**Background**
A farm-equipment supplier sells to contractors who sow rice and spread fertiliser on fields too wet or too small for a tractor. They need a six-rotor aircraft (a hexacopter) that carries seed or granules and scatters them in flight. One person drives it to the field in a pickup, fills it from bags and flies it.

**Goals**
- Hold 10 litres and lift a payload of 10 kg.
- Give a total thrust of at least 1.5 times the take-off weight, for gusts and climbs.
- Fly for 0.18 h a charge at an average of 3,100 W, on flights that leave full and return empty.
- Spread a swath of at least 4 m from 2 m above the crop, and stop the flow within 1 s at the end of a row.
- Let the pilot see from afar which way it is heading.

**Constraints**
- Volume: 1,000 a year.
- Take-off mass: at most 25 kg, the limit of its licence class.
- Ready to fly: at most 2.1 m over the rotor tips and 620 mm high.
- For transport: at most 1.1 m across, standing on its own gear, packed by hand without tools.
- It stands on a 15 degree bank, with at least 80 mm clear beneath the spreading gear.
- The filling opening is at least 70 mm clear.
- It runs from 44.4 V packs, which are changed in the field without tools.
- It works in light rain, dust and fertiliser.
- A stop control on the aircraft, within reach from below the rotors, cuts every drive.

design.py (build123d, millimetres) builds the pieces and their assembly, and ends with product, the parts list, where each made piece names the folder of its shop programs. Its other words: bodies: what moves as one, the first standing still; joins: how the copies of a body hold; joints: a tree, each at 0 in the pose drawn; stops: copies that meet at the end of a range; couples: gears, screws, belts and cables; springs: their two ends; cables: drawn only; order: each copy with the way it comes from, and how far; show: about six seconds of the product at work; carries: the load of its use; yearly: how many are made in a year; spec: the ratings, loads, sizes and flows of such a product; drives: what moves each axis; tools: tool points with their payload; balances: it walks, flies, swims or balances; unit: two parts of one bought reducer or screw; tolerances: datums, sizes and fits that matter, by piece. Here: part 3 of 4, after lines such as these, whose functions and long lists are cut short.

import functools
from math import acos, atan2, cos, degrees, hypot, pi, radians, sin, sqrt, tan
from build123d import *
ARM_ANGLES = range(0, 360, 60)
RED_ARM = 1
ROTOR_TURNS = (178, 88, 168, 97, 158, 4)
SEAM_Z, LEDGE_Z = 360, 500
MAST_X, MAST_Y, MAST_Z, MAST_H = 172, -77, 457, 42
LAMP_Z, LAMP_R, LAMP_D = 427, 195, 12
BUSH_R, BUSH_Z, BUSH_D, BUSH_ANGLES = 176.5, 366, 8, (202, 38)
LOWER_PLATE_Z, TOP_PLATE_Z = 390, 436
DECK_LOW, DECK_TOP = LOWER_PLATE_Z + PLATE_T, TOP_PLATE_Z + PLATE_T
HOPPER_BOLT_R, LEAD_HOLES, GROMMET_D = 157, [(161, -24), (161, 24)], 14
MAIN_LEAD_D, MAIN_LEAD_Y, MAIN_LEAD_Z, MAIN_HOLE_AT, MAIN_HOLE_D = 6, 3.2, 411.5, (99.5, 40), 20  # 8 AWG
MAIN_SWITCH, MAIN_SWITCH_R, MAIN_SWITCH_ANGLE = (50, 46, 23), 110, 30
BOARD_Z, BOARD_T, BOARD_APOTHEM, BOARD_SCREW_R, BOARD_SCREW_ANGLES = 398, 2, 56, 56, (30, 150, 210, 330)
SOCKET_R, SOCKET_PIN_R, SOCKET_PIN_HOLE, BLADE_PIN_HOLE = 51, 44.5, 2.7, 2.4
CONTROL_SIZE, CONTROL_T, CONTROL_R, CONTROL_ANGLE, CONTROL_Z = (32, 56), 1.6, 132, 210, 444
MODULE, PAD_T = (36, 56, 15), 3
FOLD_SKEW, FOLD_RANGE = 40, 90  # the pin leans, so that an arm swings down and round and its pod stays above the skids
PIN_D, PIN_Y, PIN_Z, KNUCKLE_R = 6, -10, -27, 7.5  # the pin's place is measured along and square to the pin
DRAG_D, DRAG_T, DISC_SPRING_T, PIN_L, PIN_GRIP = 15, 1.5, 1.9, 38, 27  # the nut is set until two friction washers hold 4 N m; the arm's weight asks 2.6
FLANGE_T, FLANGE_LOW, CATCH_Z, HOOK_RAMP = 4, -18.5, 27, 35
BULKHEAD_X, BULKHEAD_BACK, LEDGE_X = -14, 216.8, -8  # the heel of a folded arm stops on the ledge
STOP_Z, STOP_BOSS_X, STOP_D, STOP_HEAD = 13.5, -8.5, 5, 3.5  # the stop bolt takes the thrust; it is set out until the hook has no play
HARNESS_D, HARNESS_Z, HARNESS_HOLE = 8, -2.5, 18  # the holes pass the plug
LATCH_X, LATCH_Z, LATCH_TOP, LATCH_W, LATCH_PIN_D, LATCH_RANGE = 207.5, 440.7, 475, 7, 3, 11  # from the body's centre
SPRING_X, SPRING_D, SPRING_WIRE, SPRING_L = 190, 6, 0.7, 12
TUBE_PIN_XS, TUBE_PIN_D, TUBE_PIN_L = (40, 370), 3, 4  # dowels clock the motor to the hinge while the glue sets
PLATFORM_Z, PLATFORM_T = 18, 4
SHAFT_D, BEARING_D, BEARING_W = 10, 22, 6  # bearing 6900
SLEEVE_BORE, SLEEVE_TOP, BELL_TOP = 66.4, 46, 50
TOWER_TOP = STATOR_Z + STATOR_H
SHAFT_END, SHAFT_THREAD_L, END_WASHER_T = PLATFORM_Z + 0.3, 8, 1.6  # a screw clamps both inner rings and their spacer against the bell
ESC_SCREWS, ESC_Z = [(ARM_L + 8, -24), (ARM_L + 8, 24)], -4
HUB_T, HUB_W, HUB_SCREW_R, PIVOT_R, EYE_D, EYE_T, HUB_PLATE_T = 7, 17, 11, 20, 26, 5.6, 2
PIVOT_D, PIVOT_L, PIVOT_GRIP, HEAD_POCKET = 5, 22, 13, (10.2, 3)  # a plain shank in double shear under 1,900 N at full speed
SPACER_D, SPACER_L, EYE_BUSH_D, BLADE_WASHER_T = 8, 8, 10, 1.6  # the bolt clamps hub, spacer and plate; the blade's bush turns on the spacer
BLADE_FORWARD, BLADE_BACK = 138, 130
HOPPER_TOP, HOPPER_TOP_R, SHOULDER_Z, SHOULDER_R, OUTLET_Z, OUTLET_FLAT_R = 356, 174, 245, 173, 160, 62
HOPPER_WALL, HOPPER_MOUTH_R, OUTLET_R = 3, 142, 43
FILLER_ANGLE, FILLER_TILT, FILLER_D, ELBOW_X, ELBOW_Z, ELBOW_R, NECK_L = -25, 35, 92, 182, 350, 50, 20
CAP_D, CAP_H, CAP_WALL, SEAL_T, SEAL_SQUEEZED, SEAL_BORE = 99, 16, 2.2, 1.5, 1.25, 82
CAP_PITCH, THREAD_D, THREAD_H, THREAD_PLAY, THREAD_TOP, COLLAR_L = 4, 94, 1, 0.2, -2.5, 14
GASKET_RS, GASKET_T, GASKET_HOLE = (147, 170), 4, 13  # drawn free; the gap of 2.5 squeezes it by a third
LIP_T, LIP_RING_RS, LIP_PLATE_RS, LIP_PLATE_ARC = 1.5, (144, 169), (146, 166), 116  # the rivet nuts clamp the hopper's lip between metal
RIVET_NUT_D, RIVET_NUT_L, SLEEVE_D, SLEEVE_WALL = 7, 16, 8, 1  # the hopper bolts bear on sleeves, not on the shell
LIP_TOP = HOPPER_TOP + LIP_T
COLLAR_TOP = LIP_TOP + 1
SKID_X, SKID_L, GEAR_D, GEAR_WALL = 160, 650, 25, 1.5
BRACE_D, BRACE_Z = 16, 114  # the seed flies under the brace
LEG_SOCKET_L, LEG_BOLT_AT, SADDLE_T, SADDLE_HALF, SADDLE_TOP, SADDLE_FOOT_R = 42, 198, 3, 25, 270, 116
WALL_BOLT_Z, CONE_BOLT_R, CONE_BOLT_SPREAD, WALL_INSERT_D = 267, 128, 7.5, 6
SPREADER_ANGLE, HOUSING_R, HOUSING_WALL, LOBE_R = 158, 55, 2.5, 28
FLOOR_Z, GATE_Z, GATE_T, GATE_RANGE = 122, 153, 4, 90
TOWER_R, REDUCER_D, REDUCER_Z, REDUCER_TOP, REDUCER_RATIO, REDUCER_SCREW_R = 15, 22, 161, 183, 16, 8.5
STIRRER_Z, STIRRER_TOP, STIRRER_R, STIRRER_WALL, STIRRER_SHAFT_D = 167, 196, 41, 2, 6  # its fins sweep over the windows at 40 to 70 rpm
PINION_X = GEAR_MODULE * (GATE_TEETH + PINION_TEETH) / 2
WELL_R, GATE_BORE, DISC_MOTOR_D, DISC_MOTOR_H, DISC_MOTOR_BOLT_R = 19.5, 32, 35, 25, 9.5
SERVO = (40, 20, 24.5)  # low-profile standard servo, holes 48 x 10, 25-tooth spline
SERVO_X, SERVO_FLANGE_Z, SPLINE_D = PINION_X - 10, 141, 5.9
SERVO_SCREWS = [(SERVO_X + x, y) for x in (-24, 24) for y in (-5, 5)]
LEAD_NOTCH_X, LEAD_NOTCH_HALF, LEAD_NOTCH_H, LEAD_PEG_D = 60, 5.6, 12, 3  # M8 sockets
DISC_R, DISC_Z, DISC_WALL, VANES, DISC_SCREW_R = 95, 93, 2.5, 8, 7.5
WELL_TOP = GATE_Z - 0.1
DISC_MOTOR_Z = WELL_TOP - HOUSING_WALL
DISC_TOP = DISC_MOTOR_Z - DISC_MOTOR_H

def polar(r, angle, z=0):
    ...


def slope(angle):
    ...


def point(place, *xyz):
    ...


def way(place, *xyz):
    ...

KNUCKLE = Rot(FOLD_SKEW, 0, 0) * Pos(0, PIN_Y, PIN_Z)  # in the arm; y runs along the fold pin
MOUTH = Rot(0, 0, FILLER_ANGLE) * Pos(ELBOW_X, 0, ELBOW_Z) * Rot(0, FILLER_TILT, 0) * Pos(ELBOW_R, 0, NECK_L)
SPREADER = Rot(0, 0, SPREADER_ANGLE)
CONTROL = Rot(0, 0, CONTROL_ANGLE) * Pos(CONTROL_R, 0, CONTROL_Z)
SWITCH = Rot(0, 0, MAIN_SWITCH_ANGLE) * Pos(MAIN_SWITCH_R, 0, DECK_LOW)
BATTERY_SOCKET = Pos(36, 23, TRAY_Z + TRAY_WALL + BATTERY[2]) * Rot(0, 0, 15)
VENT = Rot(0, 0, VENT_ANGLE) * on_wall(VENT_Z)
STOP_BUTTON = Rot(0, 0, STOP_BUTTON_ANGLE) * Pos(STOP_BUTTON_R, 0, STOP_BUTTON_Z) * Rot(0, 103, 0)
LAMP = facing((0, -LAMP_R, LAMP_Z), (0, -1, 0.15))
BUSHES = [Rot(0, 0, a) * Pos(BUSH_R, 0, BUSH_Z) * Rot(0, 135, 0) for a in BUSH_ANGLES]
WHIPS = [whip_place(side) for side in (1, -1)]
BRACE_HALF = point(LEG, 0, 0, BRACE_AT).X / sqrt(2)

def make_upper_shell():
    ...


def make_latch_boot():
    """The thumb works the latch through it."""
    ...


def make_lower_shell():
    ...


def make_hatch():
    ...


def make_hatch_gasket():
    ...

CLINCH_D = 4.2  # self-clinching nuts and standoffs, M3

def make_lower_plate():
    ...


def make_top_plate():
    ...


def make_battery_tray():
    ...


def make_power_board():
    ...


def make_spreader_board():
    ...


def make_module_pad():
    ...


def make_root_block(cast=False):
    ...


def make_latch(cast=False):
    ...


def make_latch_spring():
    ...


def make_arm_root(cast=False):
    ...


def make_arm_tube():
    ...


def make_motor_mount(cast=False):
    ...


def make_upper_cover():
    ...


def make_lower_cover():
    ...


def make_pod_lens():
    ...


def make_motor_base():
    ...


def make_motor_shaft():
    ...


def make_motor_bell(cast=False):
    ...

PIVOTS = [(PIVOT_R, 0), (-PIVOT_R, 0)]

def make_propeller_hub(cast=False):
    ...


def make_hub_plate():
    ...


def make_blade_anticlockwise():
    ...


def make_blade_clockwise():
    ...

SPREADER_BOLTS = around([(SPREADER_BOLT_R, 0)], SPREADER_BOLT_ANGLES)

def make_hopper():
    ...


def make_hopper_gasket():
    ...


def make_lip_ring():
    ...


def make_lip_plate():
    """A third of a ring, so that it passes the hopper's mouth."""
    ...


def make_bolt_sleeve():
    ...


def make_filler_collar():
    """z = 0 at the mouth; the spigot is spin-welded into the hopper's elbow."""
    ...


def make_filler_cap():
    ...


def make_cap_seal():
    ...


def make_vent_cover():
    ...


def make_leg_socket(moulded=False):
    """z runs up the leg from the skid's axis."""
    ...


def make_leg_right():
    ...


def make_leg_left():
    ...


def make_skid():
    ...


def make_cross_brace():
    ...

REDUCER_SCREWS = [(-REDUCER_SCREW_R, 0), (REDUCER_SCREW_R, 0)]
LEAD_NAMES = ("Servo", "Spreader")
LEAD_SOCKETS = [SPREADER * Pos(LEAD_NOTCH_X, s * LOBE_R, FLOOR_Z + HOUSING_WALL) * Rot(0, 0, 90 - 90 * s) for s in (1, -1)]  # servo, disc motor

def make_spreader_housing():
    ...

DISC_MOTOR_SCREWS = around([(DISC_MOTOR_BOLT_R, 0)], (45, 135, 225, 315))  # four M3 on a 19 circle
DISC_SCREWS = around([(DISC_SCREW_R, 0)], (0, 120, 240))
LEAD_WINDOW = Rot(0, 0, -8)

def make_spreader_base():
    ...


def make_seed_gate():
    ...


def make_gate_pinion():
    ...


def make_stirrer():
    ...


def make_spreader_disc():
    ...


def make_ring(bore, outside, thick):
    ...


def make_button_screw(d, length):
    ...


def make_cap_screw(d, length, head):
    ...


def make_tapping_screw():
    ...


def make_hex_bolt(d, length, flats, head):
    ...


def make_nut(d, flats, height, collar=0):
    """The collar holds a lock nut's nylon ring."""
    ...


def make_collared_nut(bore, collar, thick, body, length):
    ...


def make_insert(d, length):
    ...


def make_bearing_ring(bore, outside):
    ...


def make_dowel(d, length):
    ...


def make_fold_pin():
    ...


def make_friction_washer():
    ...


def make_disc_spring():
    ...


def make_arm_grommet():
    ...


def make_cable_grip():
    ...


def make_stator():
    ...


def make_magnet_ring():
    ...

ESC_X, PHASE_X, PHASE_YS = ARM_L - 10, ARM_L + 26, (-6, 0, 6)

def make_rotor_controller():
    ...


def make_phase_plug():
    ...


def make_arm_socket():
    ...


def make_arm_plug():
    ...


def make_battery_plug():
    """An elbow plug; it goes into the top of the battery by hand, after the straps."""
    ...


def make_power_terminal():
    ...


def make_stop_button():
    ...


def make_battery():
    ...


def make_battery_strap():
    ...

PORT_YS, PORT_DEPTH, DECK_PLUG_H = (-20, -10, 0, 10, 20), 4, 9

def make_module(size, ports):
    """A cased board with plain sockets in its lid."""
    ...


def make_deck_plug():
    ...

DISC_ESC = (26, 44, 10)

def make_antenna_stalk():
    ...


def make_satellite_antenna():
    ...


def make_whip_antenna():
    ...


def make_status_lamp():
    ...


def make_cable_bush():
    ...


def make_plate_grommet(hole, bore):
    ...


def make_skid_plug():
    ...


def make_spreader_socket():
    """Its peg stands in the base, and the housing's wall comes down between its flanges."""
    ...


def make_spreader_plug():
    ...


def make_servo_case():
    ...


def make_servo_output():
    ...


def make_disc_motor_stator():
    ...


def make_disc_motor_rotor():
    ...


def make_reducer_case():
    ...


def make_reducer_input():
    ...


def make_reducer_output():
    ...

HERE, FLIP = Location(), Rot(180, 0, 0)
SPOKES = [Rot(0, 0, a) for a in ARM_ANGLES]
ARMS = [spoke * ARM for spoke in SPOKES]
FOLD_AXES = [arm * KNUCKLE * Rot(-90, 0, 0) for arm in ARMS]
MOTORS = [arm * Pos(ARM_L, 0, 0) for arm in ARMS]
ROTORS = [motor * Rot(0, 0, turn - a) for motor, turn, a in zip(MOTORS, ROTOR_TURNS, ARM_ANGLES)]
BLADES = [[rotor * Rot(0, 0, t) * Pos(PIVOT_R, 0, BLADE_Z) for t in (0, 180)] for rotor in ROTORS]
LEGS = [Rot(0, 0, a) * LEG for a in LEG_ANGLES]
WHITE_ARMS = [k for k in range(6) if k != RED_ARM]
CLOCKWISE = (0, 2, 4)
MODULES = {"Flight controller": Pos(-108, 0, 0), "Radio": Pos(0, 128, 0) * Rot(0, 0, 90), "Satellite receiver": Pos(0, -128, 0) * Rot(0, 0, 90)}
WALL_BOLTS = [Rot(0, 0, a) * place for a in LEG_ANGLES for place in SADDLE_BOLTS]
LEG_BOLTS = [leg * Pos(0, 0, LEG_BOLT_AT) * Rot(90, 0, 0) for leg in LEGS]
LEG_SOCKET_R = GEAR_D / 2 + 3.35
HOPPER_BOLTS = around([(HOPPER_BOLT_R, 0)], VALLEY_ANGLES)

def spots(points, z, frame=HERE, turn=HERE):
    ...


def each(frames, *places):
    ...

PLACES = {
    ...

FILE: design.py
    "Blade nut": each(ROTORS, *spots(PIVOTS, BELL_TOP + HUB_T + SPACER_L + HUB_PLATE_T)),
    "Clockwise blade": [place for k in CLOCKWISE for place in BLADES[k]],
    "Anticlockwise blade": [place for k in range(6) if k not in CLOCKWISE for place in BLADES[k]],
    "Hopper": [Rot(0, 0, FILLER_ANGLE)], "Hopper gasket": [Pos(0, 0, (LIP_TOP + SEAM_Z - GASKET_T) / 2)], "Vent cover": [VENT],
    "Filler collar": [MOUTH], "Filler cap": [MOUTH * Pos(0, 0, SEAL_SQUEEZED)], "Cap seal": [MOUTH * Pos(0, 0, SEAL_SQUEEZED - SEAL_T)],
    "Lip ring": [Pos(0, 0, HOPPER_TOP)], "Lip plate": each(SPOKES[::2], Pos(0, 0, HOPPER_TOP - HOPPER_WALL - LIP_T)),
    "Rivet nut": spots(HOPPER_BOLTS, LIP_TOP), "Bolt sleeve": spots(HOPPER_BOLTS, COLLAR_TOP), "Hopper bolt": spots(HOPPER_BOLTS, DECK_LOW),
    "Leg socket": LEGS, "Right leg": LEGS[0::2], "Left leg": LEGS[1::2],
    "Skid": [Pos(x, 0, GEAR_D / 2) for x in (-SKID_X, SKID_X)], "Cross brace": [Pos(0, -BRACE_HALF, BRACE_Z)],
    "Skid plug": [Pos(x, s * SKID_L / 2, GEAR_D / 2) * Rot(-90 * s, 0, 0) for x in (-SKID_X, SKID_X) for s in (-1, 1)],
    "Leg bolt": each(LEG_BOLTS, Pos(0, 0, LEG_SOCKET_R)),
    "Lock nut": each(LEG_BOLTS, FLIP * Pos(0, 0, LEG_SOCKET_R)), "Saddle bolt": each(WALL_BOLTS, Pos(0, 0, SADDLE_T)),
    "Wall insert": each(WALL_BOLTS, Pos(0, 0, -HOPPER_WALL - 0.07) * FLIP) + spots(SPREADER_BOLTS, OUTLET_Z + HOPPER_WALL, SPREADER),
    **{f"{name} {half}": [place] for name, place in zip(LEAD_NAMES, LEAD_SOCKETS) for half in ("socket", "plug")},
    "Stirrer": [SPREADER], "Reducer case": [SPREADER], "Reducer input": [SPREADER], "Reducer output": [SPREADER],
    "Spreader housing": [SPREADER], "Spreader base": [SPREADER], "Spreader disc": [SPREADER],
    "Seed gate": [SPREADER * Pos(0, 0, GATE_Z)], "Gate pinion": [SPREADER * Pos(PINION_X, 0, GATE_Z)],
    "Servo": [SPREADER], "Servo output": [SPREADER * Pos(PINION_X, 0, 0)], "Disc motor stator": [SPREADER], "Disc motor rotor": [SPREADER],
    "Servo screw": spots(SERVO_SCREWS, SERVO_FLANGE_Z + 2.5, SPREADER),
    "Spreader screw": spots(DISC_MOTOR_SCREWS, WELL_TOP, SPREADER) + spots(DISC_SCREWS, DISC_TOP - DISC_WALL, SPREADER, FLIP) + spots([(PINION_X, 0)], GATE_Z + 2, SPREADER)
    + spots(REDUCER_SCREWS, REDUCER_TOP + HOUSING_WALL, SPREADER) + spots([(0, 0)], STIRRER_TOP, SPREADER),
    "Spreader bolt": spots(SPREADER_BOLTS, FLOOR_Z, SPREADER, FLIP),
}


def placed(name, part):
    return [place * part for place in PLACES[name]]


if __name__ == "__main__":
    upper_cover, lower_cover = make_upper_cover(), make_lower_cover()
    m3x6, m3x8, module = make_button_screw(3, 6), make_button_screw(3, 8), make_module(MODULE, PORT_YS)
    assembly = Compound(children=[
        *placed("Lower plate", make_lower_plate()),  # Lower plate
        *placed("Top plate", make_top_plate()),  # Top plate
        *placed("Lower shell", make_lower_shell()),  # Lower shell
        *placed("Upper shell", make_upper_shell()),  # Upper shell
        *placed("Battery hatch", make_hatch()),  # Battery hatch
        *placed("Hatch gasket", make_hatch_gasket()),  # Hatch gasket
        *placed("Latch boot", make_latch_boot()),  # Latch boot
        *placed("Battery tray", make_battery_tray()),  # Battery tray
        *placed("Battery", make_battery()),  # Battery
        *placed("Battery strap", make_battery_strap()),  # Battery strap
        *placed("Battery plug", make_battery_plug()),  # Battery plug
        *placed("Main switch", make_module(MAIN_SWITCH, ())),  # Main switch
        *placed("Stop button", make_stop_button()),  # Stop button
        *placed("Power terminal", make_power_terminal()),  # Power terminal
        *placed("Power board", make_power_board()),  # Power board
        *placed("Spreader board", make_spreader_board()),  # Spreader board
        *placed("Arm socket", make_arm_socket()),  # Arm socket
        *placed("Arm plug", make_arm_plug()),  # Arm plug
        *placed("Standoff", make_ring(3, CLINCH_D, 8)),  # Standoff
        *placed("Board screw", m3x6),  # Board screw
        *placed("Clinch nut", make_collared_nut(3, 6.3, 1.5, CLINCH_D, 0.9)),  # Clinch nut
        *placed("Deck screw", m3x6),  # Deck screw
        *placed("Module pad", make_module_pad()),  # Module pad
        *placed("Power module", module),  # Power module
        *placed("Flight controller", module),  # Flight controller
        *placed("Radio", module),  # Radio
        *placed("Satellite receiver", module),  # Satellite receiver
        *placed("Disc controller", make_module(DISC_ESC, (-14, 0, 14))),  # Disc controller
        *placed("Stalk insert", make_insert(5, 6)),  # Stalk insert
        *placed("Antenna stalk", make_antenna_stalk()),  # Antenna stalk
        *placed("Satellite antenna", make_satellite_antenna()),  # Satellite antenna
        *placed("Whip antenna", make_whip_antenna()),  # Whip antenna
        *placed("Status lamp", make_status_lamp()),  # Status lamp
        *placed("Cable bush", make_cable_bush()),  # Cable bush
        *placed("Plate grommet", make_plate_grommet(GROMMET_D, 9)),  # Plate grommet
        *placed("Main grommet", make_plate_grommet(MAIN_HOLE_D, 16)),  # Main grommet
        *placed("Deck plug", make_deck_plug()),  # Deck plug
        *placed("Root block", make_root_block()),  # Root block
        *placed("Frame screw", make_button_screw(4, 8)),  # Frame screw
        *placed("Latch", make_latch()),  # Latch
        *placed("Latch spring", make_latch_spring()),  # Latch spring
        *placed("Latch pin", make_dowel(LATCH_PIN_D, 16)),  # Latch pin
        *placed("Fold pin", make_fold_pin()),  # Fold pin
        *placed("Friction washer", make_friction_washer()),  # Friction washer
        *placed("Disc spring", make_disc_spring()),  # Disc spring
        *placed("Fold nut", make_nut(PIN_D, 10, 5.2, 1.8)),  # Fold nut
        *placed("Stop bolt", make_hex_bolt(STOP_D, 16, 8, STOP_HEAD)),  # Stop bolt
        *placed("Stop nut", make_nut(STOP_D, 8, 2.5)),  # Stop nut
        *placed("Cable grip", make_cable_grip()),  # Cable grip
        *placed("Arm grommet", make_arm_grommet()),  # Arm grommet
        *placed("Tube pin", make_dowel(TUBE_PIN_D, TUBE_PIN_L)),  # Tube pin
        *placed("Arm root", make_arm_root()),  # Arm root
        *placed("Arm tube", make_arm_tube()),  # Arm tube
        *placed("Motor mount", make_motor_mount()),  # Motor mount
        *placed("Rotor controller", make_rotor_controller()),  # Rotor controller
        *placed("Controller screw", m3x8),  # Controller screw
        *placed("Phase plug", make_phase_plug()),  # Phase plug
        *placed("Upper cover", upper_cover),  # Upper cover
        *placed("Lower cover", lower_cover),  # Lower cover
        *placed("Red upper cover", upper_cover),  # Red upper cover
        *placed("Red lower cover", lower_cover),  # Red lower cover
        *placed("Pod lens", make_pod_lens()),  # Pod lens
        *placed("Cover screw", m3x6),  # Cover screw
        *placed("Pod insert", make_insert(3, 4)),  # Pod insert
        *placed("Pod screw", m3x6),  # Pod screw
        *placed("Motor screw", make_cap_screw(4, 10, 7)),  # Motor screw
        *placed("Motor base", make_motor_base()),  # Motor base
        *placed("Stator", make_stator()),  # Stator
        *placed("Magnet ring", make_magnet_ring()),  # Magnet ring
        *placed("Motor bell", make_motor_bell()),  # Motor bell
        *placed("Motor shaft", make_motor_shaft()),  # Motor shaft
        *placed("Bearing outer ring", make_bearing_ring(14.4, BEARING_D)),  # Bearing outer ring
        *placed("Bearing inner ring", make_bearing_ring(SHAFT_D, 13.8)),  # Bearing inner ring
        *placed("Bearing spacer", make_ring(SHAFT_D + 0.1, 13, TOWER_TOP - PLATFORM_Z - 2 * BEARING_W)),  # Bearing spacer
        *placed("Shaft washer", make_ring(4.3, 12, END_WASHER_T)),  # Shaft washer
        *placed("Shaft screw", make_button_screw(4, 8)),  # Shaft screw
        *placed("Propeller hub", make_propeller_hub()),  # Propeller hub
        *placed("Hub screw", make_button_screw(3, 12)),  # Hub screw
        *placed("Pivot spacer", make_ring(PIVOT_D + 0.1, SPACER_D - 0.04, SPACER_L)),  # Pivot spacer
        *placed("Eye bush", make_ring(SPACER_D, EYE_BUSH_D, EYE_T - 0.1)),  # Eye bush
        *placed("Blade washer", make_ring(8.4, 16, BLADE_WASHER_T)),  # Blade washer
        *placed("Wave washer", make_ring(8.4, 15, 1)),  # Wave washer
        *placed("Hub plate", make_hub_plate()),  # Hub plate
        *placed("Blade bolt", make_button_screw(PIVOT_D, PIVOT_L)),  # Blade bolt
        *placed("Blade nut", make_nut(PIVOT_D, 8, 4.7, 1.5)),  # Blade nut
        *placed("Clockwise blade", make_blade_clockwise()),  # Clockwise blade
        *placed("Anticlockwise blade", make_blade_anticlockwise()),  # Anticlockwise blade
        *placed("Hopper", make_hopper()),  # Hopper
        *placed("Hopper gasket", make_hopper_gasket()),  # Hopper gasket
        *placed("Lip ring", make_lip_ring()),  # Lip ring
        *placed("Lip plate", make_lip_plate()),  # Lip plate
        *placed("Bolt sleeve", make_bolt_sleeve()),  # Bolt sleeve
        *placed("Vent cover", make_vent_cover()),  # Vent cover
        *placed("Filler collar", make_filler_collar()),  # Filler collar
        *placed("Filler cap", make_filler_cap()),  # Filler cap
        *placed("Cap seal", make_cap_seal()),  # Cap seal
        *placed("Rivet nut", make_collared_nut(5, 10, COLLAR_TOP - LIP_TOP, RIVET_NUT_D, RIVET_NUT_L)),  # Rivet nut
        *placed("Hopper bolt", make_cap_screw(5, 50, 8.5)),  # Hopper bolt

        *placed("Leg socket", make_leg_socket()),  # Leg socket
        *placed("Right leg", make_leg_right()),  # Right leg
        *placed("Left leg", make_leg_left()),  # Left leg
        *placed("Skid", make_skid()),  # Skid
        *placed("Cross brace", make_cross_brace()),  # Cross brace
        *placed("Skid plug", make_skid_plug()),  # Skid plug
        *placed("Leg bolt", make_button_screw(4, 40)),  # Leg bolt
        *placed("Saddle bolt", make_button_screw(4, 10)),  # Saddle bolt
        *placed("Wall insert", make_collared_nut(4, 10, 3, WALL_INSERT_D + 0.08, 2.8)),  # Wall insert
        *placed("Lock nut", make_nut(4, 7, 3.2, 1.8)),  # Lock nut
        *placed("Spreader housing", make_spreader_housing()),  # Spreader housing
        *placed("Spreader base", make_spreader_base()),  # Spreader base
        *placed("Spreader disc", make_spreader_disc()),  # Spreader disc
        *placed("Seed gate", make_seed_gate()),  # Seed gate
        *placed("Gate pinion", make_gate_pinion()),  # Gate pinion
        *placed("Servo", make_servo_case()),  # Servo
        *placed("Servo output", make_servo_output()),  # Servo output
        *placed("Disc motor stator", make_disc_motor_stator()),  # Disc motor stator
        *placed("Disc motor rotor", make_disc_motor_rotor()),  # Disc motor rotor
        *placed("Servo screw", make_tapping_screw()),  # Servo screw
        *placed("Spreader screw", m3x6),  # Spreader screw
        *placed("Spreader bolt", make_cap_screw(4, 45, 7)),  # Spreader bolt
        *placed("Spreader socket", make_spreader_socket()),  # Spreader socket
        *placed("Spreader plug", make_spreader_plug()),  # Spreader plug
        *placed("Servo socket", make_spreader_socket()),  # Servo socket
        *placed("Servo plug", make_spreader_plug()),  # Servo plug
        *placed("Stirrer", make_stirrer()),  # Stirrer
        *placed("Reducer case", make_reducer_case()),  # Reducer case
        *placed("Reducer input", make_reducer_input()),  # Reducer input
        *placed("Reducer output", make_reducer_output()),  # Reducer output
    ])


# Pieces

def made(folder, material, finish, **more):
    return {"folder": folder, "material": material, "finish": finish, **more}


def bought(name, finish, material=None, grams=None, **more):
    return {"bought": name, "finish": finish, **({"material": material} if material else {}), **({"grams": grams} if grams else {}), **more}


def stainless(name, **more):
    return bought(name, "stainless steel", "stainless steel 304", **more)


def thread(male, d, pitch, z0, z1, at=(0, 0)):
    return {"male": male, "d": d, "pitch": pitch, "from": [*at, z0], "to": [*at, z1]}


WHITE, RED, BLACK = "#f2f2f0 plastic", "#b3141e plastic", "#17181a plastic"
OUTRUNNER = "frameless outrunner motor 6215, 160 rpm/V, 44 V 45 A"
DISC_MOTOR = "brushless outrunner motor 2814, 160 rpm/V, 12 V 2 A, 5 A peak, sealed bearings, long flatted shaft"
REDUCER = "planetary reducer 22, 16 to 1, 1.5 N m, sealed, output with two flats"
SERVO_NAME = "low-profile metal-gear servo 5 V, 0.65 N m, 180 degrees"

# Screws in metal carry a locking patch, and the outer bearing rings retaining compound; neither is listed
# Blades are paired to 0.05 g, and each bell and propeller is balanced with epoxy putty; the putty isn't listed
PIECES = {
    "Lower plate": made("lower_plate", "aluminium 6061-T6", "black anodised aluminium"),
    "Top plate": made("top_plate", "aluminium 6061-T6", "black anodised aluminium"),
    "Lower shell": made("lower_shell", "ASA", WHITE),
    "Upper shell": made("upper_shell", "ASA", WHITE),
    "Battery hatch": made("battery_hatch", "ASA", WHITE),
    "Hatch gasket": made("hatch_gasket", "foam", "black foam"),
    "Latch boot": made("latch_boot", "rubber EPDM", "light grey rubber"),
    "Battery tray": made("battery_tray", "PC-ABS V0", BLACK),
    "Power board": made("power_board", "FR4", "black"),
    "Spreader board": made("spreader_board", "FR4", "green"),
    "Module pad": made("module_pad", "foam", "dark grey foam"),
    "Root block": made("root_block", "aluminium A380", "black paint"),
    "Latch": made("latch", "aluminium A380", "black paint"),
    "Latch spring": made("latch_spring", "stainless steel 304", "stainless steel"),
    "Arm root": made("arm_root", "aluminium A380", "black paint"),
    "Arm tube": made("arm_tube", "carbon fibre", BLACK),
    "Motor mount": made("motor_mount", "aluminium A380", "aluminium"),
    "Upper cover": made("upper_cover", "ASA", WHITE),
    "Lower cover": made("lower_cover", "ASA", WHITE),
    "Red upper cover": made("upper_cover", "ASA", RED),
    "Red lower cover": made("lower_cover", "ASA", RED),
    "Pod lens": made("pod_lens", "PC", "#d9d6cf plastic"),
    "Motor base": made("motor_base", "aluminium 6061-T6", "black anodised aluminium"),
    "Motor bell": made("motor_bell", "aluminium A380", "black paint"),
    "Motor shaft": made("motor_shaft", "stainless steel 303", "stainless steel"),
    "Propeller hub": made("propeller_hub", "aluminium A380", "black paint"),
    "Hub plate": made("hub_plate", "aluminium 6061-T6", "black anodised aluminium"),
    "Clockwise blade": made("clockwise_blade", "PA6-GF30", BLACK),
    "Anticlockwise blade": made("anticlockwise_blade", "PA6-GF30", BLACK),
    "Hopper": made("hopper", "HDPE", WHITE),
    "Filler collar": made("filler_collar", "HDPE", WHITE),
    "Hopper gasket": made("hopper_gasket", "foam", "black foam"),
    "Lip ring": made("lip_ring", "aluminium 6061-T6", "black anodised aluminium"),
    "Lip plate": made("lip_plate", "aluminium 6061-T6", "black anodised aluminium"),
    "Bolt sleeve": made("bolt_sleeve", "aluminium 6061-T6", "aluminium"),
    "Vent cover": made("vent_cover", "HDPE", "#3a3d48 plastic"),
    "Filler cap": made("filler_cap", "PP", WHITE),
    "Cap seal": made("cap_seal", "rubber EPDM", "black rubber"),
    "Leg socket": made("leg_socket", "PA6-GF30", WHITE),
    "Right leg": made("right_leg", "aluminium 6061-T6", "white paint"),
    "Left leg": made("left_leg", "aluminium 6061-T6", "white paint"),
    "Skid": made("skid", "aluminium 6061-T6", "white paint"),
    "Cross brace": made("cross_brace", "aluminium 6061-T6", "white paint"),
    "Spreader housing": made("spreader_housing", "PA6-GF30", BLACK),
    "Spreader base": made("spreader_base", "PA6-GF30", BLACK),
    "Spreader disc": made("spreader_disc", "PA6-GF30", BLACK),
    "Stirrer": made("stirrer", "PA6-GF30", BLACK),
    "Seed gate": made("seed_gate", "acetal (POM)", "#e8e4d8 plastic"),
    "Gate pinion": made("gate_pinion", "PA6", "#e8e4d8 plastic"),
    "Battery": bought("lithium polymer battery 12S 44.4 V 14 Ah 20 C with protection, thermistor and data pins", "dark grey plastic", "PC", 4300),
    "Battery strap": bought("hook-and-loop strap, 20 webbing", "black fabric", "fabric", 8, flexible=True),
    "Battery plug": bought("anti-spark elbow plug 150 A, 300 A for 30 s, keyed, with 4 data pins", "yellow plastic", "PA6", 22),
    "Main switch": bought("solid-state main switch 12S 150 A, 300 A for 30 s, potted, with soft start, current sensor and stop input", "black anodised aluminium", "aluminium 6061-T6", 65),
    "Stop button": bought("latching stop button 16, snap-in, IP67, 1 contact that opens", "red plastic", "PA6", 7),
    "Power terminal": bought("two-pole board terminal 150 A, 300 A for 30 s", "yellow plastic", "PA6", 14),
    "Deck plug": bought("latching cable plug, keyed, with coaxial or 2 power contacts", "black plastic", "PA6", 0.5),
    "Arm socket": bought("XT60 board socket with signal pin, 60 A", "yellow plastic", "PA6", 4),
    "Arm plug": bought("XT60 cable plug with signal pin, 60 A", "yellow plastic", "PA6", 4),
    "Power module": bought("power module 12S to 12 V 15 A and 5 V 3 A, with data port for the battery monitor", "black anodised aluminium", "aluminium 6061-T6", 60),
    "Flight controller": bought("flight controller 5 V 2 W with gyros, accelerometers and barometer", "aluminium", "aluminium 6061-T6", 55),
    "Radio": bought("control and telemetry radio 2.4 GHz, 5 V 2 W", "black plastic", "ABS", 35),
    "Satellite receiver": bought("two-antenna GNSS receiver with compass, 5 V 1 W", "black plastic", "ABS", 35),
    "Disc controller": bought("brushless speed controller 12 V 20 A, potted", "black plastic", "ABS", 22),
    "Rotor controller": bought("brushless speed controller 12S 80 A, potted, with heat sink, lamp and MR60 socket", "black anodised aluminium", "aluminium 6061-T6", 70),
    "Stator": bought(OUTRUNNER, "copper", "electrical steel M270-35A", 215),
    "Magnet ring": bought(OUTRUNNER, "blackened steel", "steel", 78),
    "Disc motor stator": bought(DISC_MOTOR, "black anodised aluminium", "aluminium 6061-T6", 55, threads=[thread(False, 3, 0.5, DISC_MOTOR_Z, DISC_MOTOR_Z - 5, at) for at in DISC_MOTOR_SCREWS]),
    "Disc motor rotor": bought(DISC_MOTOR, "black anodised aluminium", "steel", 45, threads=[thread(False, 3, 0.5, DISC_TOP, DISC_TOP + 5, at) for at in DISC_SCREWS]),
    "Reducer case": bought(REDUCER, "steel", "steel", 32, threads=[thread(False, 3, 0.5, REDUCER_TOP, REDUCER_TOP - 5, at) for at in REDUCER_SCREWS]),
    "Reducer input": bought(REDUCER, "steel", "steel", 2),
    "Reducer output": bought(REDUCER, "steel", "steel", 5, threads=[thread(False, 3, 0.5, STIRRER_TOP - 2, STIRRER_TOP - 8)]),
    "Servo": bought(SERVO_NAME, "black plastic", "PA6", 46),
    "Servo output": bought(SERVO_NAME, "steel", "steel", 4, threads=[thread(False, 3, 0.5, GATE_Z + 0.5, GATE_Z - 6)]),
    "Antenna stalk": bought("hollow antenna mast M5", "white paint", "aluminium 7075-T6", 5, threads=[thread(True, 5, 0.8, 0, -6)]),
    "Satellite antenna": bought("GNSS patch antenna 28", "dark grey plastic", "ABS", 9),
    "Whip antenna": bought("push-in whip antenna 2.4 GHz", "black plastic", "TPE", 9),
    "Status lamp": bought("panel lamp 12 mm, LED 5 V 0.3 W", "#59688c plastic", "PC", 4),
    "Cable bush": bought("strain-relief grommet 8 x 4.5", "white rubber", "rubber EPDM", 0.3),
    "Plate grommet": bought("cable grommet 14 x 9, for 2 sheet", "black rubber", "rubber EPDM", 0.7),
    "Main grommet": bought("cable grommet 20 x 16, for 2 sheet", "black rubber", "rubber EPDM", 1),
    "Skid plug": bought("ribbed tube plug 25", "grey rubber", "TPE", 4),
    "Bearing outer ring": bought("BEARING 6900", "stainless steel"),
    "Bearing inner ring": bought("BEARING 6900", "stainless steel"),
    "Bearing spacer": bought("ground bearing spacer 10 x 13 x 12", "steel", "steel"),
    "Shaft washer": stainless("heavy washer DIN 7349 M4"),
    "Fold pin": stainless("close-tolerance hexagon bolt M6 x 38, shank 6 g6 x 27", threads=[thread(True, PIN_D, 1, -PIN_GRIP, -PIN_L)]),
    "Friction washer": bought("friction washer 6.2 x 15 x 1.5, moulded lining, ground to 0.02", "dark grey plastic", "phenolic laminate"),
    "Disc spring": bought("disc spring DIN 6796 14 x 6.4 x 1.5, 2 free, 2,100 N at 1.9", "stainless steel", "stainless spring steel 301"),
    "Cable grip": bought("split strain-relief bush 18 x 8", "black plastic", "PA6", 1.5),
    "Arm grommet": bought("split cable grommet 18 x 10, for 4 wall", "black rubber", "rubber EPDM", 1.5),
    "Phase plug": bought("MR60 cable plug, 3 poles, 60 A", "yellow plastic", "PA6", 4),
    "Blade bolt": stainless("close-tolerance button head bolt M5 x 22, grip 13", threads=[thread(True, PIVOT_D, 0.8, -PIVOT_GRIP, -PIVOT_L)]),
    "Pivot spacer": stainless("precision spacer 5.1 x 8 x 8"),
    "Eye bush": bought("plain bearing bush 8 x 10 x 5.5", "bronze", "phosphor bronze"),
    "Rivet nut": stainless("rivet nut M5, grip 5.5 to 8", threads=[thread(False, 5, 0.8, 8 - RIVET_NUT_L, -RIVET_NUT_L)]),
    "Wall insert": stainless("knurled heat-set insert M4 with flange, reverse entry", threads=[thread(False, 4, 0.7, -2.8, 3)]),
    "Spreader socket": bought("M8 panel socket with peg, 4 poles, 4 A, IP67", "black plastic", "PA6", 3),
    "Servo socket": bought("M8 panel socket with peg, 3 poles, 4 A, IP67", "black plastic", "PA6", 3),
    "Spreader plug": bought("moulded M8 cable plug, 4 poles, 4 A, keyed, IP67", "black plastic", "PA6", 5),
    "Servo plug": bought("moulded M8 cable plug, 3 poles, 4 A, keyed, IP67", "black plastic", "PA6", 5),
    "Blade washer": bought("NYLON M8", "black plastic"),
    "Wave washer": bought("wave spring 8.4 x 15, 0.25 strip, 1.6 free, 70 N at 0.8", "stainless steel", "stainless spring steel 301", 0.3, flexible=True),
    "Stalk insert": bought("INSERT M5x6", "brass"),
    "Pod insert": bought("INSERT M3x4", "brass"),
    **{name: stainless(size) for name, size in {
        "Standoff": "STANDOFF M3x8", "Clinch nut": "CLINCH M3", "Board screw": "ISO7380 M3x6", "Spreader screw": "ISO7380 M3x6", "Deck screw": "ISO7380 M3x6",
        "Cover screw": "ISO7380 M3x6", "Controller screw": "ISO7380 M3x8", "Hub screw": "ISO7380 M3x12", "Frame screw": "ISO7380 M4x8", "Saddle bolt": "ISO7380 M4x10",
        "Leg bolt": "ISO7380 M4x40", "Spreader bolt": "ISO4762 M4x45", "Motor screw": "ISO4762 M4x10", "Hopper bolt": "ISO4762 M5x50", "Pod screw": "ISO7380 M3x6",
        "Servo screw": "TAPPING 2.9x9.5", "Lock nut": "ISO10511 M4", "Latch pin": "ISO2338 3x16", "Tube pin": "ISO2338 3x4", "Shaft screw": "ISO7380 M4x8",
        "Fold nut": "ISO7040 M6", "Blade nut": "ISO7040 M5", "Stop bolt": "ISO4017 M5x16", "Stop nut": "ISO4035 M5"}.items()},
}


# Copies by arm

def every(name, first=1, last=None):
    return [f"{name}-{n}" for n in range(first, (last or len(PLACES[name])) + 1)]


def of(k, *names):
    """The copies of these pieces that belong to arm k."""
    return [copy for name in names for n in [len(PLACES[name]) // 6] for copy in every(name, k * n + 1, k * n + n)]


def one(k, name):
    return f"{name}-{k + 1}"


def cover(k, half):
    return f"Red {half.lower()} cover-1" if k == RED_ARM else f"{half} cover-{WHITE_ARMS.index(k) + 1}"


def blades(k):
    return every("Clockwise blade" if k in CLOCKWISE else "Anticlockwise blade", k // 2 * 2 + 1, k // 2 * 2 + 2)


def place_of(copy):
    name, _, n = copy.rpartition("-")
    return PLACES[name][int(n) - 1]


LEG_COPIES = ["Right leg-1", "Left leg-1", "Right leg-2", "Left leg-2"]
LEG_SKIDS = ["Skid-2", "Skid-1", "Skid-1", "Skid-2"]

BODIES = {"frame": ["Lower plate-1"], "gate": ["Seed gate-1"], "pinion": ["Gate pinion-1", "Servo output-1", "Spreader screw-8"],
          "disc": ["Spreader disc-1", "Disc motor rotor-1", "Reducer input-1", *every("Spreader screw", 5, 7)],
          "stirrer": ["Stirrer-1", "Reducer output-1", "Spreader screw-11"], "cap": ["Filler cap-1", "Cap seal-1"]}
JOINS = [
    *[[leg, skid, "weld"] for leg, skid in zip(LEG_COPIES, LEG_SKIDS)], *[["Cross brace-1", leg, "weld"] for leg in LEG_COPIES[2:]],  # TIG fillets
    *[[plug, f"Skid-{n // 2 + 1}", "press"] for n, plug in enumerate(every("Skid plug"))],
    *[[nut, other, "crimp"] for n, nut in enumerate(every("Rivet nut")) for other in ("Lip ring-1", "Hopper-1", f"Lip plate-{(n + 1) % 6 // 2 + 1}")],  # their bulbs aren't drawn
    *[[insert, "Hopper-1", "press"] for insert in every("Wall insert")],  # melted in from inside, and drawn onto the flange by their bolts
    ["Vent cover-1", "Hopper-1", "weld"], ["Filler collar-1", "Hopper-1", "weld"], ["Cap seal-1", "Filler cap-1", "press"],
    *[[f"{name} socket-1", "Spreader base-1", "press"] for name in LEAD_NAMES],
    *[[f"{name} plug-1", f"{name} socket-1", "press"] for name in LEAD_NAMES],  # plugged in, and locked by a ring nut
    ["Battery plug-1", "Battery-1", "press"], *[[plug, "Satellite receiver-1", "press"] for plug in every("Deck plug")],  # plugged in, and held by their sprung contacts
    *[[post_, "Lower plate-1" if n < 4 else "Top plate-1", "press"] for n, post_ in enumerate(every("Standoff"))],
    *[[nut, "Top plate-1", "press"] for nut in every("Clinch nut")], *[[grommet, "Lower plate-1", "snap"] for grommet in every("Plate grommet")], ["Main grommet-1", "Top plate-1", "snap"],
    *[[pad, other, "glue"] for pad, name in zip(every("Module pad"), MODULES) for other in ("Top plate-1", f"{name}-1")],
    *[[copy, "Top plate-1", "glue"] for copy in ("Power module-1", "Disc controller-1")], ["Main switch-1", "Lower plate-1", "glue"],  # on thermal tape; the plates are their heat sinks
    ["Power terminal-1", "Power board-1", "solder"], *[[strap, other, "tie"] for strap in every("Battery strap") for other in ("Battery-1", "Battery tray-1")],  # hook and loop
    *[[copy, "Upper shell-1", "glue"] for copy in ("Status lamp-1", "Hatch gasket-1", *every("Latch boot"))], ["Battery hatch-1", "Upper shell-1", "snap"],
    *[[insert, "Upper shell-1", "press"] for insert in every("Stalk insert")],  # knurled and melted in
    *[[head, stalk, "glue"] for head, stalk in zip(every("Satellite antenna"), every("Antenna stalk"))],
    *[[copy, "Lower shell-1", "snap"] for copy in every("Whip antenna") + every("Cable bush") + ["Stop button-1"]],
]
JOINTS = [
    {"name": "gate", "type": "hinge", "on": "frame", "moves": "gate", "at": [0, 0, GATE_Z], "axis": [0, 0, 1], "range": [0, GATE_RANGE]},
    {"name": "pinion", "type": "hinge", "on": "frame", "moves": "pinion", "at": point(SPREADER, PINION_X, 0, GATE_Z), "axis": [0, 0, 1]},
    {"name": "disc", "type": "hinge", "on": "frame", "moves": "disc", "at": [0, 0, DISC_TOP], "axis": [0, 0, 1]},
    {"name": "stirrer", "type": "hinge", "on": "frame", "moves": "stirrer", "at": [0, 0, REDUCER_TOP], "axis": [0, 0, 1]},
    {"name": "cap", "type": "screw", "on": "frame", "moves": "cap", "at": MOUTH.position, "axis": way(MOUTH, 0, 0, 1), "pitch": CAP_PITCH, "range": [0, 720], "comes_out": True},
]
DRIVES = [{"joint": "gate", "by": ["Servo-1", "Servo output-1"], "rated": 0.6, "peak": 1.2, "speed": 185},
          {"joint": "disc", "by": ["Disc motor stator-1", "Disc motor rotor-1"], "rated": 0.12, "peak": 0.3, "speed": 6600}]
PARKED = [90 + a - turn for a, turn in zip(ARM_ANGLES, ROTOR_TURNS)]  # each hub across its arm
STOWED = {"a": 80, "b": -80}  # its blades along the arm
STOPS, SPRINGS = [], []

for k, (spoke, arm, motor) in enumerate(zip(SPOKES, ARMS, MOTORS)):
    n, up, sideways = k + 1, way(arm, 0, 0, 1), way(arm, 0, 1, 0)
    BODIES[f"arm {n}"] = [*of(k, "Arm root", "Arm tube", "Motor mount", "Rotor controller", "Controller screw", "Pod lens", "Cover screw", "Pod insert", "Pod screw", "Motor screw",
                              "Motor base", "Stator", "Bearing outer ring", "Tube pin", "Arm grommet", "Friction washer", "Phase plug"), cover(k, "Upper"), cover(k, "Lower")]
    BODIES[f"rotor {n}"] = of(k, "Motor bell", "Magnet ring", "Motor shaft", "Bearing inner ring", "Bearing spacer", "Shaft washer", "Shaft screw", "Propeller hub", "Hub screw",
                              "Pivot spacer", "Blade washer", "Wave washer", "Hub plate", "Blade bolt", "Blade nut")
    BODIES[f"latch {n}"] = of(k, "Latch")
    JOINS += [[one(k, a), one(k, b), how] for a, b, how in (
        ("Arm tube", "Arm root", "glue"), ("Arm tube", "Motor mount", "glue"), ("Stator", "Motor base", "glue"), ("Magnet ring", "Motor bell", "glue"),
        ("Motor shaft", "Motor bell", "press"), ("Latch pin", "Root block", "press"), ("Cable grip", "Root block", "snap"), ("Arm grommet", "Arm root", "snap"))]
    JOINS += [of(k, *pair) + ["press"] for pair in (("Arm socket", "Arm plug"), ("Rotor controller", "Phase plug"))]  # plugged in, and held by their sprung contacts
    JOINS += [[pin, socket, "press"] for pin, socket in zip(of(k, "Tube pin"), of(k, "Arm root", "Motor mount"))]
    JOINS += [[one(k, "Pod lens"), cover(k, "Lower"), "glue"], [one(k, "Arm socket"), "Power board-1", "solder"]]
    JOINS += [[insert, cover(k, "Upper"), "press"] for insert in of(k, "Pod insert")]  # knurled and melted in
    JOINS += [[washer, one(k, "Arm root"), "glue"] for washer in of(k, "Friction washer")]
    JOINS += [[ring, one(k, "Motor base"), "press"] for ring in of(k, "Bearing outer ring")]
    JOINTS += [
        {"name": f"latch {n}", "type": "hinge", "on": "frame", "moves": f"latch {n}", "at": point(spoke, LATCH_X, 0, LATCH_Z), "axis": -sideways, "range": [0, LATCH_RANGE]},
        {"name": f"fold {n}", "type": "hinge", "on": "frame", "moves": f"arm {n}", "at": FOLD_AXES[k].position, "axis": way(FOLD_AXES[k], 0, 0, 1), "range": [0, FOLD_RANGE],
         "after": {f"rotor {n}": PARKED[k], **{f"blade {n}{letter}": angle for letter, angle in STOWED.items()}, f"latch {n}": LATCH_RANGE},
         "holds_by": [of(k, "Friction washer")[0], one(k, "Root block")]},
        {"name": f"rotor {n}", "type": "hinge", "on": f"arm {n}", "moves": f"rotor {n}", "at": point(motor, 0, 0, BELL_TOP), "axis": up}]
    for letter, blade, bush, washer in zip("ab", blades(k), of(k, "Eye bush"), of(k, "Wave washer")):
        BODIES[f"blade {n}{letter}"] = [blade, bush]
        JOINS.append([bush, blade, "press"])
        JOINTS.append({"name": f"blade {n}{letter}", "type": "hinge", "on": f"rotor {n}", "moves": f"blade {n}{letter}", "at": place_of(blade).position, "axis": up,
                       "range": [-BLADE_FORWARD, BLADE_BACK] if k in CLOCKWISE else [-BLADE_BACK, BLADE_FORWARD], "holds_by": [washer, blade]})
    DRIVES.append({"joint": f"rotor {n}", "by": of(k, "Stator", "Magnet ring"), "rated": 1.4, "peak": 2.7, "speed": 31200})
    STOPS += [{"joint": f"fold {n}", "at": 0, "between": of(k, "Arm root", "Stop bolt")},
              {"joint": f"latch {n}", "at": 0, "between": of(k, "Latch", "Root block")}, {"joint": f"latch {n}", "at": LATCH_RANGE, "between": of(k, "Latch", "Root block")},
              {"joint": f"fold {n}", "at": FOLD_RANGE, "between": of(k, "Arm root", "Root block")}]
    SPRINGS.append({"copy": one(k, "Latch spring"), "from": ["frame", point(spoke, SPRING_X, 0, TOP_PLATE_Z)], "to": [f"latch {n}", point(spoke, SPRING_X, 0, TOP_PLATE_Z + SPRING_L)]})


# Order of assembly

def put(copies, travel, *direction):
    """One step; the copies come from that way in the first one's own axes, or else down its z."""
    copies = [copies] if isinstance(copies, str) else copies
    return {"put": copies, "from": way(place_of(copies[0]), *(direction or (0, 0, 1))), "travel": travel}


def singly(copies, travel, *direction):
    return [put(copy, travel, *direction) for copy in copies]


def from_inside(copies):
    """Down through the hopper's mouth, then out to its wall."""
    return [{"put": [copy], "path": [way(place_of(copy), 0, 0, 1) * 60, [0, 0, 120]]} for copy in copies]


def group(name, first, steps, direction, travel):
    return [{"group": name, "steps": [{"put": [first]}, *steps]}, {"put": [f"@{name}"], "from": direction, "travel": travel}]


def arm_steps(k):
    up = way(ARMS[k], 0, 0, 1)
    rings = list(zip(of(k, "Bearing outer ring"), of(k, "Bearing inner ring")))
    bell = group(f"bell {k + 1}", one(k, "Motor bell"), [put(of(k, "Motor shaft"), 45), put(of(k, "Magnet ring"), 25, 0, 0, -1)], up, 45)
    motor = group(f"motor {k + 1}", one(k, "Motor base"), [
        put(list(rings[0]), 12, 0, 0, -1), put(of(k, "Bearing spacer"), 22), put(list(rings[1]), 12), put(of(k, "Stator"), 25), *bell,
        put(of(k, "Shaft washer"), 8), put(of(k, "Shaft screw"), 14)], up, 25)
    screws = of(k, "Cover screw")
    return group(f"arm {k + 1}", one(k, "Arm root"), [
        *singly(of(k, "Friction washer"), 8), put(of(k, "Arm grommet"), 10, 0, 0, -1), put(of(k, "Arm tube"), 70, 1, 0, 0), put(of(k, "Motor mount"), 55, 1, 0, 0),
        put(of(k, "Tube pin"), 8), *motor, put(of(k, "Motor screw"), 35),
        put(of(k, "Rotor controller"), 30, 0, 0, -1), put(of(k, "Controller screw"), 20), put(of(k, "Phase plug"), 12, 1, 0, 0), put(cover(k, "Lower"), 55, 0, 0, -1),
        *group(f"cover {k + 1}", cover(k, "Upper"), [put(of(k, "Pod insert"), 8)], up, 60),
        put(screws[:2], 20), put(screws[2:], 20), put(of(k, "Pod screw"), 55), put(of(k, "Pod lens"), 10, 0, 0, -1)], way(ARMS[k], 1, 0, 0), 40)


def knuckle_steps(k):
    along, under = way(FOLD_AXES[k], 0, 0, 1), way(ARMS[k] * KNUCKLE, 0, 0, -1)
    return [*group(f"stop {k + 1}", one(k, "Stop bolt"), [put(of(k, "Stop nut"), 16, 0, 0, -1)], way(ARMS[k], 1, 0, 0), 25), put(of(k, "Cable grip"), 25),
            *arm_steps(k), put(of(k, "Fold pin"), 40), *[{"put": of(k, name), "path": [along * travel, under * 20]} for name, travel in (("Disc spring", 11), ("Fold nut", 11 - DISC_SPRING_T))]]


def propeller_steps(k):
    up = way(ARMS[k], 0, 0, 1)
    eyes = [step for blade, bush in zip(blades(k), of(k, "Eye bush")) for step in group(f"{blade} with bush", blade, [put(bush, 8)], up, 25)]
    return [*group(f"propeller {k + 1}", one(k, "Propeller hub"), [
        put(of(k, "Blade bolt"), 28), put(of(k, "Pivot spacer"), 20), put(of(k, "Blade washer"), 20), *eyes, put(of(k, "Wave washer"), 15),
        put(of(k, "Hub plate"), 12), put(of(k, "Blade nut"), 12)], up, 12), put(of(k, "Hub screw"), 25)]


UP, DOWN = [0, 0, 1], [0, 0, -1]
ORDER = [
    {"put": ["Skid-1"]}, *singly(LEG_COPIES[1:3], 30), put("Cross brace-1", 30, 1, 0, 0), {"put": [LEG_COPIES[3]], "from": [1, 0, 0], "travel": 40},
    put("Skid-2", 30, 0, 0, -1), put(LEG_COPIES[0], 30), *singly(every("Skid plug"), 22),
    *singly(every("Leg socket"), 50), *singly(every("Leg bolt"), 48), *singly(every("Lock nut"), 14),
    *group("hopper", "Hopper-1", [
        *[{"put": [plate], "path": [[0, 0, -4], way(place_of(plate), -1, 0, 0) * 88, [0, 0, 30]]} for plate in every("Lip plate")], put("Lip ring-1", 10),
        put(every("Rivet nut"), 20), *from_inside(every("Wall insert", 1, 12)), put(every("Wall insert", 13), 15), put("Vent cover-1", 10), put("Filler collar-1", 10)], UP, 130),
    *singly(every("Saddle bolt"), 14),
    *group("spreader", "Spreader base-1", [
        put(["Disc motor stator-1", "Disc motor rotor-1"], 40, 0, 0, -1), put(every("Spreader screw", 1, 4), 14), put(["Servo-1", "Servo output-1"], 35), put(every("Servo screw"), 25),
        put("Gate pinion-1", 12), put("Spreader screw-8", 12), put("Seed gate-1", 12), put([f"{name} socket-1" for name in LEAD_NAMES], 8),
        *group("housing", "Spreader housing-1", [put(["Reducer case-1", "Reducer input-1", "Reducer output-1"], 45, 0, 0, -1), put(every("Spreader screw", 9, 10), 10),
                                                 put("Stirrer-1", 40), put("Spreader screw-11", 10)], UP, 45)], DOWN, 45),
    put(every("Spreader bolt"), 55), *singly([f"{name} plug-1" for name in LEAD_NAMES], 10, 0, 1, 0), put("Spreader disc-1", 35, 0, 0, -1), put(every("Spreader screw", 5, 7), 35),
    put("Hopper gasket-1", 15),
    *group("lower shell", "Lower shell-1", singly(every("Whip antenna") + every("Cable bush"), 12), UP, 30), put(every("Bolt sleeve"), 35),
    *group("frame", "Lower plate-1", [
        put(every("Standoff", 1, 4), 12, 0, 0, -1), put(every("Plate grommet"), 8), put("Main switch-1", 10), put(every("Root block"), 30), put(every("Frame screw", 1, 24), 14),
        *group("power board", "Power board-1", [put(every("Arm socket") + ["Power terminal-1"], 10)], UP, 60), put(every("Board screw", 1, 4), 14)], UP, 50),
    put(every("Hopper bolt"), 60), put("Stop button-1", 28),
    *[step for k in range(6) for step in (
        *knuckle_steps(k), put(of(k, "Arm plug"), 12, 1, 0, 0), put(of(k, "Latch spring"), 20), put(of(k, "Latch"), 25), put(of(k, "Latch pin"), 24))],
    *group("deck", "Top plate-1", [put(every("Clinch nut"), 8), put(every("Standoff", 5), 12, 0, 0, -1), put("Main grommet-1", 8)], UP, 60),
    put(every("Frame screw", 25), 14), put("Battery tray-1", 35), put(every("Deck screw", 7), 14), put(every("Module pad") + ["Power module-1", "Disc controller-1"], 15),
    put([f"{name}-1" for name in MODULES], 20), put("Spreader board-1", 15), put(every("Board screw", 5), 14),
    *group("upper shell", "Upper shell-1", [put(every("Stalk insert"), 15), put(every("Antenna stalk"), 15), put(every("Satellite antenna"), 10), put("Status lamp-1", 20),
                                            put("Hatch gasket-1", 10), *singly(every("Latch boot"), 8)], UP, 100),
    put(every("Deck screw", 1, 6), 45), {"put": every("Deck plug"), "path": [[0, 0, 10], [0, 45, 0], [0, 0, 60]]},  # through the hatch
    *[step for k in range(6) for step in propeller_steps(k)],
    put("Battery-1", 100), {"put": every("Battery strap"), "in_place": "tied"}, put("Battery plug-1", 25), put("Battery hatch-1", 50),
    {"group": "cap", "steps": [{"put": ["Filler cap-1"]}, put("Cap seal-1", 20, 0, 0, -1)]},
    {"put": ["@cap"], "from": way(MOUTH, 0, 0, 1), "travel": 14, "lead": CAP_PITCH, "at": MOUTH.position},
]


# Cables

def cable(d, finish, corners, bodies=None):
    """A cable through these corners, each bent on four diameters; bodies names who carries each corner."""
    corners, bodies = [Vector(c) for c in corners], bodies or ["frame"] * len(corners)
    ways = [(b - a).normalized() for a, b in zip(corners, corners[1:])]
    through = [[bodies[0], corners[0], ways[0]]]
    for corner, body, into, out in zip(corners[1:], bodies[1:], ways, ways[1:]):
        lead = max(4 * d * slope(into.get_angle(out) / 2), d)
        through += [[body, corner - into * lead, into], [body, corner + out * lead, out]]
    return {"d": d, "finish": finish, "through": through + [[bodies[-1], corners[-1], ways[-1]]]}


def port(name, y):
    height = DISC_ESC[2] if name == "Disc controller" else MODULE[2]
    return point(PLACES[name][0], 0, y, height - PORT_DEPTH)


def above(p, z):
    return Vector(p.X, p.Y, z)


def over_deck(d, finish, a, b, z, *between):
    """Up out of one socket, across at height z, and down into another."""
    return cable(d, finish, [a, above(a, z), *[(x, y, z) for x, y in between], above(b, z), b])


def arm_cables(k):
    """The harness is gripped in the root block and lies as a set coil in the tube; of the coil's 70 of slack the fold takes 36, and it springs back."""
    spoke, arm, body = SPOKES[k], ARMS[k], f"arm {k + 1}"
    z, start, r, pitch, quarters = BOARD_Z + BOARD_T + 4.2, 60, 9, 80, 15
    harness = cable(HARNESS_D, "black rubber", [point(spoke, SOCKET_R + 21, 0, z), point(spoke, 125, 0, z), point(arm, -45, 0, HARNESS_Z), point(arm, BULKHEAD_X + 2, 0, HARNESS_Z)])
    harness["through"].append([body, point(arm, FLANGE_T, 0, HARNESS_Z), way(arm, 1, 0, 0)])
    for n in range(quarters + 1):
        place = arm * Pos(start + n * pitch / 4, 0, 0) * Rot(90 * n, 0, 0)
        harness["through"].append([body, point(place, 0, 0, -r), way(place, pitch / 2 / pi, r, 0)])
    harness["through"].append([body, point(arm, ESC_X, 0, ESC_Z - 4), way(arm, 1, 0, 0)])
    loop = 9.3  # from the phase plug up and back to the winding
    bends = [arm * Pos(PHASE_X + 9, 0, loop) * Rot(0, -a, 0) * Pos(0, 0, -loop) for a in (0, 90, 180)]
    bends.append(bends[-1] * Pos(0, 0, -loop) * Rot(0, 69, 0) * Pos(0, 0, loop))
    return [harness, *[{"d": 3, "finish": "black rubber", "through": [[body, point(place, 0, y, 0), way(place, 1, 0, 0)] for place in bends]} for y in PHASE_YS]]


def down_hopper(start, k):
    """From a socket on the deck, down through both plates and the grommet, to the hopper's wall."""
    a, bush = BUSH_ANGLES[k], BUSHES[k]
    return [start, above(start, 473), polar(170, a, 473), point(bush, 0, 0, -19), point(bush, 0, 0, 8), polar(179, a, 320)]


def at_socket(k, y):
    return point(LEAD_SOCKETS[k], 0, y, LEAD_NOTCH_H / 2)


BOARD_TOP = BOARD_Z + BOARD_T
CONTROL_PORTS = {"supply": (-2, -15), "command": (-2, -5), "disc": (-2, 5), "servo": (-2, 15)}
OUTLET_AT, SIGNAL_AT = polar(42, 270), polar(42, 90)


def control_port(name):
    return point(CONTROL, *CONTROL_PORTS[name], CONTROL_T + 1)


def plug_top(y):
    return port("Satellite receiver", y) + (0, 0, DECK_PLUG_H)


def battery_lead(d, finish, x, y, z):
    """From the battery plug down through the main grommet, x and y off its middle, to the main switch."""
    corner = point(BATTERY_SOCKET, (Vector(MAIN_HOLE_AT) - above(BATTERY_SOCKET.position, 0)).length + x, y, z)
    return cable(d, finish, [point(BATTERY_SOCKET, 14, y, z), corner, above(corner, DECK_LOW + MAIN_SWITCH[2])])


def to_switch(start, z, y, *between):
    """From a socket on the deck, down past the top plate, to the main switch's outer end."""
    hole = point(SWITCH, 163 - MAIN_SWITCH_R, y - 14, 10)
    return cable(2, "grey rubber", [start, above(start, z), *[(*at, z) for at in between], above(hole, z), hole, point(SWITCH, MAIN_SWITCH[0] / 2 + 10, y, 10), point(SWITCH, MAIN_SWITCH[0] / 2, y, 10)])


# A lead of several cores is drawn as one cable, and of the plugs on the deck only those of the upper shell are drawn
# 44.4 V, 70 A in hover, 270 A peak: battery, anti-spark plug, 8 AWG pair, main switch, power board; six XT60 and jacketed 14 AWG pairs to the rotor controllers (80 A);
# three phases through an MR60 to each stator.
# 44.4 V, fused at 7 A: power board to the power module.
# 12 V, 15 A: power module to the disc controller (three phases of 0.5 mm2 to the disc motor, 2 A, 5 A peak) and to the spreader board, whose 5 V, 1.5 A feeds the gate servo.
# 5 V, 3 A: power module to the flight controller, and through it to the radio, the satellite receiver and the status lamp.
# Signals: flight controller to the power board and on to each rotor controller; flight controller to the spreader board, which pulses the servo and the disc controller.
# All pulses are 3.3 V; the spreader board's controller runs on 3.3 V from a regulator of its own.
# No two plugs of the spreader board are alike: JST XH of 2 and 3 poles for supply and servo, JST PH of 3 and 2 poles for command and disc signal.
# Battery monitor: cell voltages and thermistor from the battery's data pins, and the whole current from the main switch's sensor, through the power module to the flight controller.
# The rotors have no encoders or brakes. The main switch stays off when the battery is plugged in, until the stop button is released.
# The stop button and the radio's kill output each open it, and so cut every drive.
CABLES = [
    *[lead for k in range(6) for lead in arm_cables(k)],
    *[lead for finish, y in (("red rubber", -MAIN_LEAD_Y), ("black rubber", MAIN_LEAD_Y)) for lead in (
        battery_lead(MAIN_LEAD_D, finish, 1, y, 8),
        cable(MAIN_LEAD_D, finish, [above(point(SWITCH, x, y, 0), MAIN_LEAD_Z) for x in (-MAIN_SWITCH[0] / 2, -45)] + [(30 - 0.4 * y, y, MAIN_LEAD_Z), (15, y, MAIN_LEAD_Z)]))],
    battery_lead(2.5, "grey rubber", -4.5, 0, 2.5),
    to_switch(port("Power module", 20), 464, -17), to_switch(port("Radio", -10), 470, -11, (100, 112)),
    cable(2.5, "black rubber", [point(STOP_BUTTON, 0, 0, -22), point(STOP_BUTTON, 0, 0, -32), point(SWITCH, MAIN_SWITCH[0] / 2, 0, 18)]),
    cable(3.5, "red rubber", [OUTLET_AT + (0, -3, BOARD_TOP + 3), (0, -85, 411), (60, -72, 411), polar(132, 330, 411), polar(132, 330, 476), above(port("Power module", -20), 476), port("Power module", -20)]),
    cable(3, "grey rubber", [SIGNAL_AT + (0, 3, BOARD_TOP + 3), (0, 85, 411), (-60, 72, 411), polar(132, 150, 411), polar(132, 150, 472), above(port("Flight controller", 20), 472), port("Flight controller", 20)]),
    over_deck(3, "grey rubber", port("Power module", -10), port("Flight controller", -10), 484, (92, -104), (-92, -104)),
    over_deck(3.5, "red rubber", port("Power module", 10), port("Disc controller", -14), 476),
    over_deck(3, "red rubber", port("Power module", 0), control_port("supply"), 478, (84, -16), (84, -99), (-86, -99)),
    over_deck(2.5, "grey rubber", port("Flight controller", -20), control_port("command"), 470),
    over_deck(2, "white rubber", control_port("disc"), port("Disc controller", 0), 466, (-80, -97), (80, -97), (82, 62)),
    over_deck(4, "grey rubber", port("Flight controller", 10), port("Radio", 0), 480, (-88, 104)),
    over_deck(4, "grey rubber", port("Flight controller", 0), port("Satellite receiver", 10), 473, (-80, -60), (-76, -108)),
    cable(2, "black rubber", [plug_top(0), above(plug_top(0), 478), (12, -152, 478), (10, -176, 457), (0, -185, 446), point(LAMP, 0, 0, -7) + (0, 0, LAMP_D / 2)]),
    *[cable(1.5, "black rubber", [plug_top(-20 * s), above(plug_top(-20 * s), 476), (s * 95, -116, 476), (s * 138, -76, 476), (s * 138, -76, 442),
                                  (s * MAST_X, MAST_Y, 442), (s * MAST_X, MAST_Y, MAST_Z - 6)]) for s in (1, -1)],
    *[cable(1.5, "black rubber", [port("Radio", -20 * s), above(port("Radio", -20 * s), 464), (s * 28, 163, 464), (s * 28, 163, 422), (s * 40, 104, 422), (s * 92, 98, 422), (s * 118, 50, 422),
                                  (s * 116, -34, 422), (s * 190, -34, 412), point(whip, 0, 0, -14), point(whip, 0, 0, -6)]) for s, whip in zip((1, -1), WHIPS)],
    cable(4.5, "light grey rubber", [*down_hopper(control_port("servo"), 0), polar(179, 203, 240), polar(160, 205, 160), polar(124, 212, 130), at_socket(0, 52), at_socket(0, 28)]),
    cable(4.5, "dark grey rubber", [*down_hopper(port("Disc controller", 14), 1), polar(181, 34, 235), polar(172, 37, 182), polar(125, 52, 142), polar(108, 88, 132), at_socket(1, 50), at_socket(1, 28)]),
    cable(3.5, "black rubber", [at_socket(0, -4.2), at_socket(0, SERVO[1] / 2 - LOBE_R)]),
    *[cable(1.5, "black rubber", [at_socket(1, -4.2) + (0, 0, z), at_socket(1, -11) + (0, 0, z), point(SPREADER, 46, -13.5, DISC_MOTOR_Z - 3 + z), point(SPREADER, 36, -11.4, DISC_MOTOR_Z - 3 + z),
                                  *[point(SPREADER * LEAD_WINDOW, x, 0, DISC_MOTOR_Z - 3 + z) for x in (24, DISC_MOTOR_D / 2 - 1)]]) for z in (-2, 0, 2)],
]


def spin(turns, parked=False):
    """The rotors after so many turns."""
    return {f"rotor {k + 1}": 360 * turns * (-1 if k in CLOCKWISE else 1) + parked * PARKED[k] for k in range(6)}
